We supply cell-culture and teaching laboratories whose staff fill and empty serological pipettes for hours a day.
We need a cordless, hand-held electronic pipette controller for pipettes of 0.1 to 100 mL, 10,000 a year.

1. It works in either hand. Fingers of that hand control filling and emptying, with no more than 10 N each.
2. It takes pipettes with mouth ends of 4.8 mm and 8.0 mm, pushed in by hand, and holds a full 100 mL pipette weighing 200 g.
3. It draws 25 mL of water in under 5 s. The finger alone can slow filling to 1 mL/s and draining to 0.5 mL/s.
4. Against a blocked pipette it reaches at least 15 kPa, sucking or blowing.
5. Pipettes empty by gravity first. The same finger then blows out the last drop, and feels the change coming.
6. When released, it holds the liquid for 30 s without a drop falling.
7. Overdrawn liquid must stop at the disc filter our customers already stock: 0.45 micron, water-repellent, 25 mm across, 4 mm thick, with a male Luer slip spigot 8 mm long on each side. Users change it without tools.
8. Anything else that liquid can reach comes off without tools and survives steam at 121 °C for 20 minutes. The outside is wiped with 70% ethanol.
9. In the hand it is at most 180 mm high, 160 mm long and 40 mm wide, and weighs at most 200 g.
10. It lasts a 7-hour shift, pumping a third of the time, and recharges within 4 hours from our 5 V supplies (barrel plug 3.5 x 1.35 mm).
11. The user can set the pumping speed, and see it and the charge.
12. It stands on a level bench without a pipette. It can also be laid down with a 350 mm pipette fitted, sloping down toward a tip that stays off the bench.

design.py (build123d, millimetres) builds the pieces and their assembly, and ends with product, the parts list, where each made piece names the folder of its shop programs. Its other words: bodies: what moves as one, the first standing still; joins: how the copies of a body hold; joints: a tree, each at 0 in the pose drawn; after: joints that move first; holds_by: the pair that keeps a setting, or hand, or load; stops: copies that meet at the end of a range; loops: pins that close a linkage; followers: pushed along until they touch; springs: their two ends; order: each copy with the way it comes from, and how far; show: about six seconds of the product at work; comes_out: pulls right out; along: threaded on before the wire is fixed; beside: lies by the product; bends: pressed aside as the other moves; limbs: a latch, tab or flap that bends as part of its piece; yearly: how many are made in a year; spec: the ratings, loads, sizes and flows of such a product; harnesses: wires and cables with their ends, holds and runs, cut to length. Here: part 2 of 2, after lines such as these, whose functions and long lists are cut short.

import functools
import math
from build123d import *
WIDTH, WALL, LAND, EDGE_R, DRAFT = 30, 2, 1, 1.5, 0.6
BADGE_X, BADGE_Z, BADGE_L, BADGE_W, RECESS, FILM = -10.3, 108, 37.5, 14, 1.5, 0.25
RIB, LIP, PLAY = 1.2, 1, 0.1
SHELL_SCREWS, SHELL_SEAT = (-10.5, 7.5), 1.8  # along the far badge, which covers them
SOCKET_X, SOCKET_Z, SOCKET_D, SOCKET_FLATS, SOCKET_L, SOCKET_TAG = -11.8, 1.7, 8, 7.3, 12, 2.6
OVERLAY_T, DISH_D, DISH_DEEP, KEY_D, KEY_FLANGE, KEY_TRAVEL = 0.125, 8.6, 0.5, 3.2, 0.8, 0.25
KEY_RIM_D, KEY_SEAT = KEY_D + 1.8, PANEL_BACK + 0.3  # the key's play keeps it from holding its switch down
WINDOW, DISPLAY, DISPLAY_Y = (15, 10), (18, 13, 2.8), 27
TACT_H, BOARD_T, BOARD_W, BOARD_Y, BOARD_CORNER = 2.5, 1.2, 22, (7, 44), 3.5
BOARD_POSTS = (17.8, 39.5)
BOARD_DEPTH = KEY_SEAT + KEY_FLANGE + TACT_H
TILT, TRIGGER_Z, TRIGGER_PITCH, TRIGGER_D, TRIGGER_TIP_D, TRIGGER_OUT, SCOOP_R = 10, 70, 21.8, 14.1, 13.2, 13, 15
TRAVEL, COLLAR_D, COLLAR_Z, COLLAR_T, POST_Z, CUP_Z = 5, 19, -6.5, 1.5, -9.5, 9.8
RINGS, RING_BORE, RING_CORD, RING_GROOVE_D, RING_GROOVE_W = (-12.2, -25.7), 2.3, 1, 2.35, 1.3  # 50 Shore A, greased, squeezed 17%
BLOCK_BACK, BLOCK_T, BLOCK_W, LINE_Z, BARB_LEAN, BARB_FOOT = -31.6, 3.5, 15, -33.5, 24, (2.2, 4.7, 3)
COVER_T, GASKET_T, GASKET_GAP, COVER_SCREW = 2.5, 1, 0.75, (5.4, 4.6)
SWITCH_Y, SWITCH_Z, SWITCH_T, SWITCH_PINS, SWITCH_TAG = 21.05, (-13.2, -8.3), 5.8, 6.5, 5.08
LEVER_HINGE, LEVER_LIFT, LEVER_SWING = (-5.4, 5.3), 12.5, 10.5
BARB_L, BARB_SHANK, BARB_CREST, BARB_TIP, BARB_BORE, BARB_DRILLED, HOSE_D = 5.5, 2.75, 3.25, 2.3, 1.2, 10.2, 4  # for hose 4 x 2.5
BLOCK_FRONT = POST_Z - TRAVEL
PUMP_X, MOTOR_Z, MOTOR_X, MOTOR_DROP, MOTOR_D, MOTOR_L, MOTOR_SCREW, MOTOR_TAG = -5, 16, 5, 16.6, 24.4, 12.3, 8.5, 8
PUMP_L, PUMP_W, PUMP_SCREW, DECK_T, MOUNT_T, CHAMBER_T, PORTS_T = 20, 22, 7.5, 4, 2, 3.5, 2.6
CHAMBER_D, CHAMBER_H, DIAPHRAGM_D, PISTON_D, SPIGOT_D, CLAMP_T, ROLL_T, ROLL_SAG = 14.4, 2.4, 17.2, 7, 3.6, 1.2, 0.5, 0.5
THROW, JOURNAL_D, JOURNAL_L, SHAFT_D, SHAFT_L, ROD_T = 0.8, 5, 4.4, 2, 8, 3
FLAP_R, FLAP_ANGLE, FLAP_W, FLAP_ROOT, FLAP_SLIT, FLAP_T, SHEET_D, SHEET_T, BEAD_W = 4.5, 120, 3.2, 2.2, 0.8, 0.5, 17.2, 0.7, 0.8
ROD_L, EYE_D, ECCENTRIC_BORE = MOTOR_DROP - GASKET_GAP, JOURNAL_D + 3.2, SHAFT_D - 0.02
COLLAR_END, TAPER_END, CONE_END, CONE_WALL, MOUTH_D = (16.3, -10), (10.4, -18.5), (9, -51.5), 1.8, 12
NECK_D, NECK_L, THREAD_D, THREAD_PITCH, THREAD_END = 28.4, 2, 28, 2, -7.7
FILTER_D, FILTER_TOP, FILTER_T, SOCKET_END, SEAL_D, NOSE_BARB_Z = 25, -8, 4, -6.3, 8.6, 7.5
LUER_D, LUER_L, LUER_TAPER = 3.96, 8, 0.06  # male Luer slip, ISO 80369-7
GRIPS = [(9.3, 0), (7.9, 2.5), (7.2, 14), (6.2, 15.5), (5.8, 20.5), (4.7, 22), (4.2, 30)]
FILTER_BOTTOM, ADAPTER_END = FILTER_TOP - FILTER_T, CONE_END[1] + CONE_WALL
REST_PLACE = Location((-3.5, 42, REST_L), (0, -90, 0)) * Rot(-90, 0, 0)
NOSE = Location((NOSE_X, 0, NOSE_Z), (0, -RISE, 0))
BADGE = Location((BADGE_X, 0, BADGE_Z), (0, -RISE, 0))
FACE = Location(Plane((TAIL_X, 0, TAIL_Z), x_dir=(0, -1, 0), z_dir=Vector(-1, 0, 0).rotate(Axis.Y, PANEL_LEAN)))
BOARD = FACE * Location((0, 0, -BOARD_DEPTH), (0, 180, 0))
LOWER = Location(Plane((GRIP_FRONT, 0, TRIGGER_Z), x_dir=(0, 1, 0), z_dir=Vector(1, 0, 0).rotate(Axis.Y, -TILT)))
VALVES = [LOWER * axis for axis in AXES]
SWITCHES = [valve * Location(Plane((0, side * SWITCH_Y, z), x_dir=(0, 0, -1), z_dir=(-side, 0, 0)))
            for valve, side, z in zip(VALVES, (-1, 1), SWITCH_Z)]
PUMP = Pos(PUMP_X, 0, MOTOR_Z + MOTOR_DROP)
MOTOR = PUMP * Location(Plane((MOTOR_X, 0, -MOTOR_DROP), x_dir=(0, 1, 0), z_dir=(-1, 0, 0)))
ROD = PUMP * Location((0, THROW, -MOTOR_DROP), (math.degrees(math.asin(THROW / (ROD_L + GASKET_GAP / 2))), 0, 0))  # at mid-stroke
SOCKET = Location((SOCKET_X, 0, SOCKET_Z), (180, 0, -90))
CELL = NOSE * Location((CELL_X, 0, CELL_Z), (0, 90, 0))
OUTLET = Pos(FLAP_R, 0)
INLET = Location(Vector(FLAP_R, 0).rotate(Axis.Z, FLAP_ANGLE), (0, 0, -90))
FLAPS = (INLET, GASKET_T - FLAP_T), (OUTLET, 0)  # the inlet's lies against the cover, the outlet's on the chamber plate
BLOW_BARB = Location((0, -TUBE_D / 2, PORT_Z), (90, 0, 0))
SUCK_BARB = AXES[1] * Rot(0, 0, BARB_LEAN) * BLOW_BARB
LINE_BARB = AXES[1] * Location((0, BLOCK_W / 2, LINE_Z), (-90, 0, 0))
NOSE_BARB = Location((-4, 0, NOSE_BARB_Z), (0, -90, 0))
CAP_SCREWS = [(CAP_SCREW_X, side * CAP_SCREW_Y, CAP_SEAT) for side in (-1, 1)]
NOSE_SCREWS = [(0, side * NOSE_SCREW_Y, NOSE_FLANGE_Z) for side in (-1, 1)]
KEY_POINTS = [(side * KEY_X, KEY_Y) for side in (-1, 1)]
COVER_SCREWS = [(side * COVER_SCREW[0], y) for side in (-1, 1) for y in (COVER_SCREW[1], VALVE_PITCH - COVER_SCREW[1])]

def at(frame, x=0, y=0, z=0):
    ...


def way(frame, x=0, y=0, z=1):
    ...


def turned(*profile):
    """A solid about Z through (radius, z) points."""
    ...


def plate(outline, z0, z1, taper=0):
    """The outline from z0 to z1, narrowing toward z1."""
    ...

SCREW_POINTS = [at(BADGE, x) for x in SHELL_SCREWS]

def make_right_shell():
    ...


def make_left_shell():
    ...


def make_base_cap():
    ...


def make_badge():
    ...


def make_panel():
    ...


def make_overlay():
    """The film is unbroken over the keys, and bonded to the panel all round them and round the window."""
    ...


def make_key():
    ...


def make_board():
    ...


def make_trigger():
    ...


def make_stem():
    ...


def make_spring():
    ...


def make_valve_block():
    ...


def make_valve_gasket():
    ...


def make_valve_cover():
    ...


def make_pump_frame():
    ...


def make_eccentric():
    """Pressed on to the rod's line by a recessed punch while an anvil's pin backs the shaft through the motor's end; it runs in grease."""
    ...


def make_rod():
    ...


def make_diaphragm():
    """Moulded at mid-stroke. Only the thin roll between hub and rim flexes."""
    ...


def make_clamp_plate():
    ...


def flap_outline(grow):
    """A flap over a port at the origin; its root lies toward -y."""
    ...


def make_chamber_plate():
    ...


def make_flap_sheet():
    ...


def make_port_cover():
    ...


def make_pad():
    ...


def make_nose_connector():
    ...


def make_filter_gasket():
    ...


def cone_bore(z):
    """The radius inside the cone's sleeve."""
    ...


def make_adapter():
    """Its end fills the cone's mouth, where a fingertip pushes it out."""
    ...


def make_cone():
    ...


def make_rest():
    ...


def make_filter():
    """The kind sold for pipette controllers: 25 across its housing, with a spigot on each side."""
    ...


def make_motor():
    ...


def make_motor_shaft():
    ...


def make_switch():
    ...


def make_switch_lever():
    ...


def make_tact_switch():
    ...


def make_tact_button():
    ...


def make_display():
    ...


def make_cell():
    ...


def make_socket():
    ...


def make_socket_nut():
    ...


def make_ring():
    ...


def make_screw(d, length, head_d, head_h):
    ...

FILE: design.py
def make_clamp_screw():
    return turned((0, -5), (0.5, -5), (0.85, -4.3), (0.85, -0.75), (1.6, 0), (0, 0))


if __name__ == "__main__":
    keys = [FACE * Pos(x, y) for x, y in KEY_POINTS]
    tact = Location((0, 0, -BOARD_DEPTH))
    assembly = Compound(children=[
        Location() * make_right_shell(),  # Right shell-1
        Location() * make_left_shell(),  # Left shell-1
        Location() * make_base_cap(),  # Base cap-1
        *[Location(point, (180, 0, 0)) * make_screw(1.7, 6, 3.2, 1.4) for point in CAP_SCREWS],  # Cap screw
        *[BADGE * Location((0, side * (WIDTH / 2 - RECESS), 0), (-90 * side, 0, 0)) * make_badge() for side in (-1, 1)],  # Badge
        *[Location(point + Vector(0, SHELL_SEAT, 0), (-90, 0, 0)) * make_screw(2.2, 9.5, 4.2, 1.8) for point in SCREW_POINTS],  # Shell screw
        FACE * make_panel(),  # Panel-1
        FACE * Pos(0, 0, -OVERLAY_T) * make_overlay(),  # Overlay-1
        *[key * Pos(0, 0, -KEY_SEAT) * make_key() for key in keys],  # Key
        BOARD * make_board(),  # Board-1
        *[key * tact * make_tact_switch() for key in keys],  # Tact switch
        *[key * tact * make_tact_button() for key in keys],  # Tact button
        FACE * Pos(0, DISPLAY_Y, -BOARD_DEPTH) * make_display(),  # Display-1
        *[BOARD * Pos(0, y, BOARD_T) * make_screw(1.7, 5, 3.2, 1.4) for y in BOARD_POSTS],  # Board screw
        *[valve * make_trigger() for valve in VALVES],  # Trigger
        *[valve * make_stem() for valve in VALVES],  # Stem
        *[valve * Pos(0, 0, z) * make_ring() for valve in VALVES for z in RINGS],  # O-ring
        *[valve * Pos(0, 0, BLOCK_FRONT) * make_spring() for valve in VALVES],  # Spring
        LOWER * make_valve_block(),  # Valve block-1
        LOWER * Pos(0, 0, BLOCK_BACK) * make_valve_gasket(),  # Valve gasket-1
        LOWER * Pos(0, 0, BLOCK_BACK) * make_valve_cover(),  # Valve cover-1
        *[LOWER * Location((x, y, BLOCK_BACK - COVER_T), (180, 0, 0)) * make_screw(1.7, 6, 3.2, 1.4) for x, y in COVER_SCREWS],  # Valve screw
        *[switch * make_switch() for switch in SWITCHES],  # Switch
        *[switch * make_switch_lever() for switch in SWITCHES],  # Switch lever
        PUMP * make_pump_frame(),  # Pump frame-1
        MOTOR * make_motor(),  # Motor-1
        MOTOR * make_motor_shaft(),  # Motor shaft-1
        *[MOTOR * Pos(side * MOTOR_SCREW, 0, MOUNT_T) * make_screw(2, 4, 4, 1.6) for side in (-1, 1)],  # Motor screw
        MOTOR * Pos(THROW, 0, MOTOR_X + JOURNAL_L / 2) * make_eccentric(),  # Eccentric-1
        ROD * make_rod(),  # Rod-1
        PUMP * make_diaphragm(),  # Diaphragm-1
        ROD * Pos(0, 0, MOTOR_DROP) * make_clamp_plate(),  # Clamp plate-1
        ROD * Pos(0, 0, MOTOR_DROP + CLAMP_T) * make_clamp_screw(),  # Clamp screw-1
        PUMP * make_chamber_plate(),  # Chamber plate-1
        PUMP * Pos(0, 0, CHAMBER_T) * make_flap_sheet(),  # Flap sheet-1
        PUMP * Pos(0, 0, CHAMBER_T) * make_port_cover(),  # Port cover-1
        *[PUMP * Pos(x * PUMP_SCREW, y * PUMP_SCREW, CHAMBER_T + PORTS_T) * make_screw(1.7, 10, 3.2, 1.4) for x in (-1, 1) for y in (-1, 1)],  # Pump screw
        *[PUMP * Location((1.5, side * PUMP_W / 2, 1), (-90 * side, 0, 0)) * make_pad() for side in (-1, 1)],  # Pad
        NOSE * make_nose_connector(),  # Nose connector-1
        *[NOSE * Location(point, (180, 0, 0)) * make_screw(1.7, 6, 3.2, 1.4) for point in NOSE_SCREWS],  # Nose screw
        NOSE * make_filter_gasket(),  # Filter gasket-1
        NOSE * make_filter(),  # Filter-1
        NOSE * make_adapter(),  # Adapter-1
        NOSE * make_cone(),  # Cone-1
        CELL * make_cell(),  # Cell-1
        SOCKET * make_socket(),  # Socket-1
        SOCKET * make_socket_nut(),  # Socket nut-1
        REST_PLACE * make_rest(),  # Rest-1
    ])


def made(name, material, finish, **more):
    return {name: {"folder": name.lower().replace(" ", "_"), "material": material, "finish": finish, **more}}


def unit(name, material, finish, grams, **more):
    return {"bought": name, "material": material, "finish": finish, "grams": grams, **more}


def copies(name, count):
    return [f"{name}-{k + 1}" for k in range(count)]


def put(names, source, travel, **more):
    return {"put": names if isinstance(names, list) else [names], "from": source, "travel": travel, **more}


def thread(male, d, pitch, start, end):
    return {"male": male, "d": d, "pitch": pitch, "from": start, "to": end}


def flap(name, port, z, side):
    box = (port * plate(flap_outline(PLAY), z - PLAY, z + FLAP_T + PLAY)).bounding_box()
    root = PUMP * Pos(0, 0, CHAMBER_T + z + FLAP_T / 2) * port
    return {"name": name, "of": "Flap sheet-1", "box": [box.min, box.max], "at": at(root, y=-FLAP_ROOT), "axis": way(root, side, 0, 0), "range": [0, 12]}


def soldered(copy, tags, out):
    return {"on": copy, "by": "solder", "at": (tags[0] + tags[1]) / 2, "out": out, "pins": {"1": tags[0], "2": tags[1]}}


def act(name, grip, point, by, curve, hold="Right shell-1", **what):
    return {"act": name, **what, "from": curve[0][0], "to": curve[-1][0], "grip": grip, "at": point, "hold": hold, "by": by, "curve": curve, "source": "worked"}


def trigger_act(name, k, curve):
    rings = [[f"O-ring-{2 * k - n}", "Valve block-1"] for n in (0, 1)]
    return act(name, f"Trigger-{k}", at(VALVES[k - 1], z=TRIGGER_OUT - 1.5), [f"Spring-{k}", *rings, "the microswitch's lever"], curve, joint=TRIGGERS[k - 1][0])


def air(inlet, outlet, **valve):
    return {"of": "air", "bar": 0.2, "in": inlet, "out": outlet, "bore": 1, **valve}


def hose(name, after, first, second, *run):
    ends = {end: {"on": copy, "by": "fitting", "at": at(place, z=0.5), "out": way(place)} for end, (copy, place) in (("a", first), ("b", second))}
    return {"name": name, "after": after, "ends": ends, "runs": [["a", *run, "b"]], "cables": [{"kind": "silicone hose, bore 2.5", "d": HOSE_D, "from": "a", "to": "b"}]}


WHITE, BLACK, NATURAL, MILKY = "#e9eaf0 plastic", "#141517 plastic", "#e8e4d8 plastic", "#dfe3e6 rubber"
MOTOR_NAME = "small brushed DC motor 300, 3.7 V, 4300 rpm"
SWITCH_NAME = "roller-lever microswitch 12.8 x 6.5 x 5.8, 0.8 N, gold contacts, 30 V 0.1 A"
TACT_NAME = "tactile switch 4.2 x 3.2 x 2.5, surface mount, 1.6 N"
SOCKET_NAME = "charging socket for a barrel plug 3.5 x 1.35, with M8 neck and nut, 12 V 1 A"
CONE_THREAD = thread(False, THREAD_D, THREAD_PITCH, [0, 0, -NECK_L - PLAY], [0, 0, FILTER_TOP - 0.3])
CONNECTOR_THREAD = thread(True, THREAD_D, THREAD_PITCH, [0, 0, THREAD_END], [0, 0, -NECK_L - PLAY])
CONE_TURN = 360 * (-THREAD_END - NECK_L - PLAY) / THREAD_PITCH
X, Y, Z, OUT, NOSE_UP, FACE_OUT = Vector(1, 0, 0), Vector(0, 1, 0), Vector(0, 0, 1), way(LOWER), way(NOSE), way(FACE)
TRIGGERS = list(zip(("empty", "fill"), (1, 2), VALVES, SWITCHES))
KEYS = list(zip(("slower", "faster"), (1, 2), (at(FACE, x, y, -OVERLAY_T) for x, y in KEY_POINTS)))
PUMP_INLET, PUMP_OUTLET = (PUMP * port * Pos(0, 0, CHAMBER_T + PORTS_T) for port in (INLET, OUTLET))
CONE_GRIP, CONE_DRAG = at(NOSE, y=-cone_bore(-35) - CONE_WALL, z=-35), [["Adapter-1", "Filter-1"], ["Cone-1", "Nose connector-1"], "the squeezed filter gasket"]

product = {
    "name": "Electronic pipette controller",
    "yearly": 10000,
    "pieces": {
        **made("Right shell", "PC", WHITE), **made("Left shell", "PC", WHITE), **made("Base cap", "PC", WHITE),
        **made("Badge", "PET", BLACK), **made("Overlay", "PET", BLACK, flexible=True), **made("Panel", "PC", "clear"), **made("Key", "PC", "#2a2d33 plastic"),
        **made("Board", "FR4", "green"), **made("Trigger", "PP", BLACK), **made("Stem", "brass C360", "brass"),
        **made("Spring", "stainless steel 304", "stainless steel"), **made("Valve block", "acetal (POM)", NATURAL),
        **made("Valve gasket", "silicone", MILKY), **made("Valve cover", "acetal (POM)", NATURAL),
        **made("Pump frame", "ABS", BLACK), **made("Eccentric", "brass C360", "brass"), **made("Rod", "acetal (POM)", NATURAL),
        **made("Diaphragm", "silicone", MILKY), **made("Clamp plate", "acetal (POM)", NATURAL), **made("Chamber plate", "ABS", BLACK),
        **made("Flap sheet", "silicone", MILKY), **made("Port cover", "acetal (POM)", NATURAL), **made("Pad", "foam", "dark grey foam"),
        **made("Nose connector", "PP", WHITE, threads=[CONNECTOR_THREAD]), **made("Filter gasket", "silicone", MILKY),
        **made("Adapter", "silicone", "#202124 rubber"), **made("Cone", "PP", BLACK, threads=[CONE_THREAD]), **made("Rest", "ABS", BLACK),
        "Shell screw": {"bought": "TAPPING 2.2x9.5"}, "Board screw": {"bought": "TAPPING 1.7x5"}, "Valve screw": {"bought": "TAPPING 1.7x6"},
        "Cap screw": {"bought": "TAPPING 1.7x6"}, "Nose screw": {"bought": "TAPPING 1.7x6"}, "Pump screw": {"bought": "TAPPING 1.7x10"},
        "O-ring": {"bought": f"ORING {RING_BORE}x{RING_CORD}", "material": "rubber NBR"},
        "Motor screw": unit("pan head screw M2 x 4 with nylon locking patch", "stainless steel 304", "stainless steel", 0.2, threads=[thread(True, 2, 0.4, [0, 0, 0], [0, 0, -4])]),
        "Clamp screw": unit("countersunk thread-forming screw 1.7 x 5", "stainless steel 304", "stainless steel", 0.1, threads=[thread(True, 1.7, -0.64, [0, 0, -0.75], [0, 0, -5])]),
        "Motor": unit(MOTOR_NAME, "steel", "zinc steel", 21.6, threads=[thread(False, 2, 0.4, [x, 0, 0], [x, 0, -3]) for x in (-MOTOR_SCREW, MOTOR_SCREW)]),
        "Motor shaft": unit(MOTOR_NAME, "steel", "steel", 0.24),
        "Switch": unit(SWITCH_NAME, "pbt", "black plastic", 0.52), "Switch lever": unit(SWITCH_NAME, "stainless steel 301", "stainless steel", 0.15),
        "Tact switch": unit(TACT_NAME, "pa6", "black plastic", 0.06), "Tact button": unit(TACT_NAME, "pom", "grey plastic", 0.01),
        "Display": unit("segment LCD module 18 x 13 with I2C driver, 2.7 to 5.5 V, 1 mW", "glass", "#4a4f52 plastic", 1.5),
        "Cell": unit("lithium-ion cell 16340, 3.7 V, 700 mAh, with protection board, thermistor and leads", "steel", "blue plastic", 19),
        "Socket": unit(SOCKET_NAME, "pa6, glass-filled", "black plastic", 0.97, threads=[thread(True, SOCKET_D, 0.75, [0, 0, -SOCKET_L], [0, 0, 0])]),
        "Socket nut": unit(SOCKET_NAME, "brass, nickel-plated", "nickel", 0.62, threads=[thread(False, SOCKET_D, 0.75, [0, 0, -3.9], [0, 0, -2.1])]),
        "Filter": unit("hydrophobic PTFE disc filter 25 mm, 0.45 micron, Luer slip spigots", "PP", WHITE, 2),
    },
    "bodies": {
        "frame": ["Right shell-1"],
        **{f"{name} trigger": [f"Trigger-{k}", f"Stem-{k}", f"O-ring-{2 * k - 1}", f"O-ring-{2 * k}"] for name, k, *_ in TRIGGERS},
        **{f"{name} lever": [f"Switch lever-{k}"] for name, k, *_ in TRIGGERS},
        **{f"{name} key": [f"Key-{k}", f"Tact button-{k}"] for name, k, _ in KEYS},  # a key lies loose on its button, with 0.3 of play
        "crank": ["Motor shaft-1", "Eccentric-1"], "rod": ["Rod-1", "Clamp plate-1", "Clamp screw-1"],
        "cone": ["Cone-1"], "adapter": ["Adapter-1"], "filter": ["Filter-1"],
    },
    "joins": [
        ["Badge-1", "Right shell-1", "glue"], ["Badge-2", "Left shell-1", "glue"], ["Overlay-1", "Panel-1", "glue"],
        *[[part, "Board-1", "solder"] for part in ("Display-1", *copies("Tact switch", 2))],
        *[[f"Stem-{k}", f"Trigger-{k}", "press"] for k in (1, 2)], *[[pad, "Chamber plate-1", "glue"] for pad in copies("Pad", 2)],
        ["Eccentric-1", "Motor shaft-1", "press"], ["Filter gasket-1", "Nose connector-1", "press"],
    ],
    "joints": [
        *[{"name": name, "type": "slide", "on": "frame", "moves": f"{name} trigger", "at": at(valve), "axis": -OUT, "range": [0, TRAVEL]} for name, _, valve, _ in TRIGGERS],
        *[{"name": f"{name} switch", "type": "hinge", "on": "frame", "moves": f"{name} lever", "at": at(switch, *LEVER_HINGE), "axis": -way(switch), "range": [0, LEVER_SWING]}
          for name, _, _, switch in TRIGGERS],
        *[{"name": name, "type": "slide", "on": "frame", "moves": f"{name} key", "at": top, "axis": -FACE_OUT, "range": [0, KEY_TRAVEL]} for name, _, top in KEYS],
        {"name": "motor", "type": "hinge", "on": "frame", "moves": "crank", "at": at(MOTOR), "axis": X},
        {"name": "big end", "type": "hinge", "on": "crank", "moves": "rod", "at": at(ROD), "axis": X},
        {"name": "cone", "type": "screw", "on": "frame", "moves": "cone", "at": at(NOSE), "axis": -NOSE_UP, "pitch": THREAD_PITCH, "range": [0, CONE_TURN], "comes_out": True},
        {"name": "filter", "type": "slide", "on": "frame", "moves": "filter", "at": at(NOSE), "axis": -NOSE_UP, "range": [0, LUER_L], "comes_out": True,
         "after": {"cone": CONE_TURN}, "holds_by": ["Filter gasket-1", "Filter-1"]},
        {"name": "adapter", "type": "slide", "on": "cone", "moves": "adapter", "at": at(NOSE), "axis": NOSE_UP, "range": [0, 30], "comes_out": True,
         "after": {"cone": CONE_TURN}, "holds_by": ["Adapter-1", "Cone-1"]},
    ],
    "loops": [{"between": ["frame", "rod"], "type": "slot", "at": at(ROD, z=ROD_L + GASKET_GAP / 2), "axis": X, "along": Z}],
    "stops": [stop for name, k, *_ in TRIGGERS for stop in ({"joint": name, "at": 0, "between": [f"Stem-{k}", "Valve block-1"]},
                                                            {"joint": name, "at": TRAVEL, "between": [f"Trigger-{k}", "Valve block-1"]})],
    "followers": [{"joint": f"{name} switch", "between": [f"Switch lever-{k}", f"Trigger-{k}"], "toward": -1} for name, k, *_ in TRIGGERS],
    "springs": [{"copy": f"Spring-{k}", "from": ["frame", at(valve, z=BLOCK_FRONT)], "to": [f"{name} trigger", at(valve, z=CUP_Z)]} for name, k, valve, _ in TRIGGERS],
    "bends": [["Diaphragm-1", "Rod-1"], ["Diaphragm-1", "Clamp plate-1"]],
    "limbs": [flap("inlet flap", *FLAPS[0], -1), flap("outlet flap", *FLAPS[1], 1)],
    "beside": ["Rest-1"],
    "harnesses": [
        {"name": "Cell leads", "after": "Cell-1",
         "ends": {"board": {"board": "Board-1", "ref": "BT1"}, "cell": {"on": "Cell-1", "by": "lead", "at": at(CELL), "out": -way(CELL), "row": Y}},
         "runs": [["board", 30, "cell"]],
         "wires": [["VBAT", "board.1", "cell.1", "AWG28 red", 0.45], ["GND", "board.2", "cell.2", "AWG28 black", 0.45], ["NTC", "board.3", "cell.3", "AWG28 white"]]},
        {"name": "Grip loom", "after": "@panel",
         "ends": {"board": {"board": "Board-1", "ref": "J2"},
                  "socket": soldered("Socket-1", [at(SOCKET, y=y, z=-SOCKET_L - 4) for y in (0, -SOCKET_TAG)], Y),  # centre pin, sleeve
                  **{f"motor {pole}": {"on": "Motor-1", "by": "solder", "at": at(MOTOR, side * MOTOR_TAG, -1.2, -MOTOR_L - 1.5), "out": Z, "after": "Pad-2"} for pole, side in (("plus", 1), ("minus", -1))},
                  **{name: soldered(f"Switch-{k}", [at(switch, x, -5) for x in (-SWITCH_TAG, 0)], way(switch, y=-1, z=0)) for name, k, _, switch in TRIGGERS}},
         "holds": {"high": {"by": "glue", "on": "Right shell-1", "at": [-6, -11.5, 91], "along": X}, "low": {"by": "glue", "on": "Right shell-1", "at": [0, -11.6, 56], "along": Z}},
         "runs": [["board", 28, [-20, -7, 91], "high", 39, [-0.5, -11, 82], "low", 57, [-12, -7, 46], [-17, -2, 40], [-17, 3, 26], "socket"],
                  ["high", 45, [2, -10, 102], [4, -9, 114], [9, -5, 119], "fill"], ["low", 33, [4, -9, 44], [12, -5, 38], "empty"],
                  ["low", 48, [3, -9, 45], [9, -6, 37], [13.5, -6, 28], "motor minus"], ["low", 53, [3, -9, 45], [9, -4, 35], [13.5, 2, 28], "motor plus"]],
         "wires": [["VIN", "board.1", "socket.1", "AWG28 orange", 0.3], ["GND", "board.2", "socket.2", "AWG28 black", 0.3],
                   ["VMOT", "board.3", "motor plus.1", "AWG28 red", 0.45], ["MOTOR", "board.4", "motor minus.1", "AWG28 blue", 0.45],
                   ["FILL", "board.5", "fill.2", "AWG28 yellow"], ["GND", "board.6", "fill.1", "AWG28 black"],
                   ["EMPTY", "board.7", "empty.2", "AWG28 green"], ["GND", "board.8", "empty.1", "AWG28 black"]]},
        hose("Blow hose", "@valves", ("Port cover-1", PUMP_OUTLET), ("Valve block-1", LOWER * BLOW_BARB), 22),
        hose("Suction hose", "@valves", ("Port cover-1", PUMP_INLET), ("Valve block-1", LOWER * SUCK_BARB), 48, [-1.5, 7.5, 65]),
        hose("Pipette hose", "Cell-1", ("Valve block-1", LOWER * LINE_BARB), ("Nose connector-1", NOSE * NOSE_BARB), 105, [-12, 4, 111], at(NOSE, -65, 9, 6.5), at(NOSE, -40, 8, 6)),
    ],
    "order": [
        {"group": "drive", "steps": [{"put": ["Motor-1", "Motor shaft-1"]}, put("Eccentric-1", -X, 15)]},
        {"group": "pump", "steps": [
            {"put": ["Pump frame-1"]}, put("Rod-1", Z, 25), put("@drive", X, 20), put(copies("Motor screw", 2), -X, 15),
            put("Diaphragm-1", Z, 15), put("Clamp plate-1", way(ROD), 15), put("Clamp screw-1", way(ROD), 15),
            *[put(name, Z, 15) for name in ("Chamber plate-1", "Flap sheet-1", "Port cover-1", copies("Pump screw", 4))],
            put("Pad-1", -Y, 10), put("Pad-2", Y, 10)]},
        *[{"group": f"{name} stem", "steps": [{"put": [f"Stem-{k}"]}, put(f"O-ring-{2 * k}", -OUT, 10)]} for name, k, *_ in TRIGGERS],
        {"group": "valves", "steps": [  # the stems go in from behind, so no ring crosses a port; the triggers lock them in
            {"put": ["Valve block-1"]}, put("@empty stem", -OUT, 35), put("@fill stem", -OUT, 35),
            put(["O-ring-1", "O-ring-3"], OUT, 15), put(copies("Spring", 2), OUT, 20), put(copies("Trigger", 2), OUT, 30),
            put("Valve gasket-1", -OUT, 10), put("Valve cover-1", -OUT, 10), put(copies("Valve screw", 4), -OUT, 10)]},
        {"group": "works", "steps": [{"put": ["@pump"]}, put("@valves", Z, 15)]},  # joined by their hoses on the bench
        {"group": "board", "steps": [{"put": ["Board-1"]}, put("Display-1", FACE_OUT, 10), *[put([f"Tact switch-{k}", f"Tact button-{k}"], FACE_OUT, 10) for k in (1, 2)]]},
        {"group": "panel", "steps": [{"put": ["Panel-1"]}, put(copies("Key", 2), -FACE_OUT, 10), put("@board", -FACE_OUT, 10), put(copies("Board screw", 2), -FACE_OUT, 10)]},
        {"group": "base", "steps": [{"put": ["Base cap-1"]}, put("Socket-1", -Z, 20), put("Socket nut-1", Z, 20)]},
        {"group": "nose", "steps": [{"put": ["Cone-1"]}, put("Adapter-1", NOSE_UP, 55)]},
        {"put": ["Right shell-1"]},
        *[put(name, Y, 40) for name in ("@base", "@works", ["Switch-1", "Switch lever-1"], ["Switch-2", "Switch lever-2"], "Nose connector-1", "@panel", "Cell-1",
                                        "Left shell-1", copies("Shell screw", 2), "Badge-2")],
        put(copies("Cap screw", 2), -Z, 10), put(copies("Nose screw", 2), -NOSE_UP, 20), put("Badge-1", -Y, 10), put("Overlay-1", FACE_OUT, 10),
        put("Filter gasket-1", -NOSE_UP, 15), put("Filter-1", -NOSE_UP, 15), put("@nose", -NOSE_UP, 25), put("Rest-1", Y, 10),
    ],
    "spec": {
        "size": [None, None, 160], "grams": 180, "volts": 5, "watts": 1.5, "run_hours": 8,  # hours of pipetting with pauses, about 4 of steady pumping
        "mates": [["Adapter-1", "nose"], ["Filter-1", "luer male"]],
        "wetted": ["Adapter-1", "Filter-1", "Cone-1"], "meets": ["water", "ethanol", "autoclave"], "range_c": [5, 40],  # wetted only by overfilling; the filter is then thrown away, not autoclaved
        "work": [{"drive": name, "by": "finger", "out": f"{name} switch", "travel": 9} for name, *_ in TRIGGERS],
        "flows": [air(at(NOSE, z=ADAPTER_END + 1), at(NOSE * NOSE_BARB, z=BARB_L - 1)),
                  *[air(at(LOWER * LINE_BARB, z=BARB_L - 1), at(LOWER * port, z=BARB_L - 1), open={name: TRAVEL}, shut={name: 0})
                    for name, port in (("fill", SUCK_BARB), ("empty", BLOW_BARB))],
                  air(at(PUMP_INLET, z=BARB_L - 1), at(PUMP_OUTLET, z=BARB_L - 1), open={"inlet flap": 12, "outlet flap": 12})],
        "acts": [
            act("lift", "Right shell-1", [0, -WIDTH / 2, 50], ["weight"], [[0, 1.6], [100, 1.6]], mate="bench"),
            act("pipette in", "Cone-1", CONE_GRIP, ["the adapter's rubber bore"], [[0, 0], [2, 0], [8, 5], [14, 14]], mate="serological pipette"),
            act("key press", "Key-2", KEYS[1][2], ["the switch's dome", "the overlay's film"], [[0, 0.3], [0.15, 2.1], [0.22, 1.9], [KEY_TRAVEL, 3]], joint="faster"),
            trigger_act("fill", 2, [[0, 4.7], [0.3, 5.2], [1.9, 6], [3, 6.2], [4.1, 6.8], [4.7, 8], [TRAVEL, 8.2]]),
            trigger_act("drain", 1, [[0, 4.7], [3.3, 6.3]]),
            trigger_act("blow out", 1, [[3.3, 6.3], [3.8, 8], [4.2, 8.3], [TRAVEL, 8.8]]),
            act("pipette out", "Cone-1", CONE_GRIP, ["the adapter's rubber bore"], [[14, 12], [8, 4], [2, 0], [0, 0]], mate="serological pipette"),
            act("screw cap open", "Cone-1", CONE_GRIP, CONE_DRAG,
                [[0, 200], [20, 110], [45, 30], [CONE_TURN, 15]], joint="cone"),
            act("filter out", "Filter-1", at(NOSE, y=-FILTER_D / 2, z=FILTER_TOP - FILTER_T / 2), [["Filter-1", "Filter gasket-1"]], [[0, 14], [1, 13], [4, 5], [LUER_L, 0]], joint="filter"),
            act("adapter out", "Adapter-1", at(NOSE, y=-(GRIPS[0][0] + MOUTH_D) / 4, z=CONE_END[1]), [["Adapter-1", "Cone-1"]], [[0, 9], [1, 5], [2.5, 0.1], [30, 0.1]], joint="adapter", hold="Cone-1"),  # pushed at the mouth, out of the threaded end
            act("screw cap close", "Cone-1", CONE_GRIP, CONE_DRAG,
                [[CONE_TURN, 15], [45, 40], [20, 150], [0, 400]], joint="cone"),
        ],
    },
    "show": [
        {"move": {"faster": KEY_TRAVEL}, "seconds": 0.3}, {"move": {"faster": 0}, "seconds": 0.3},
        {"move": {"fill": TRAVEL}, "seconds": 0.6}, {"move": {"motor": 1440}, "seconds": 1.3, "steady": True}, {"move": {"fill": 0}, "seconds": 0.5},
        {"move": {"empty": 3}, "seconds": 0.8}, {"move": {"empty": TRAVEL}, "seconds": 0.4}, {"move": {"motor": 2880}, "seconds": 1.3, "steady": True},
        {"move": {"empty": 0}, "seconds": 0.5},
    ],
}
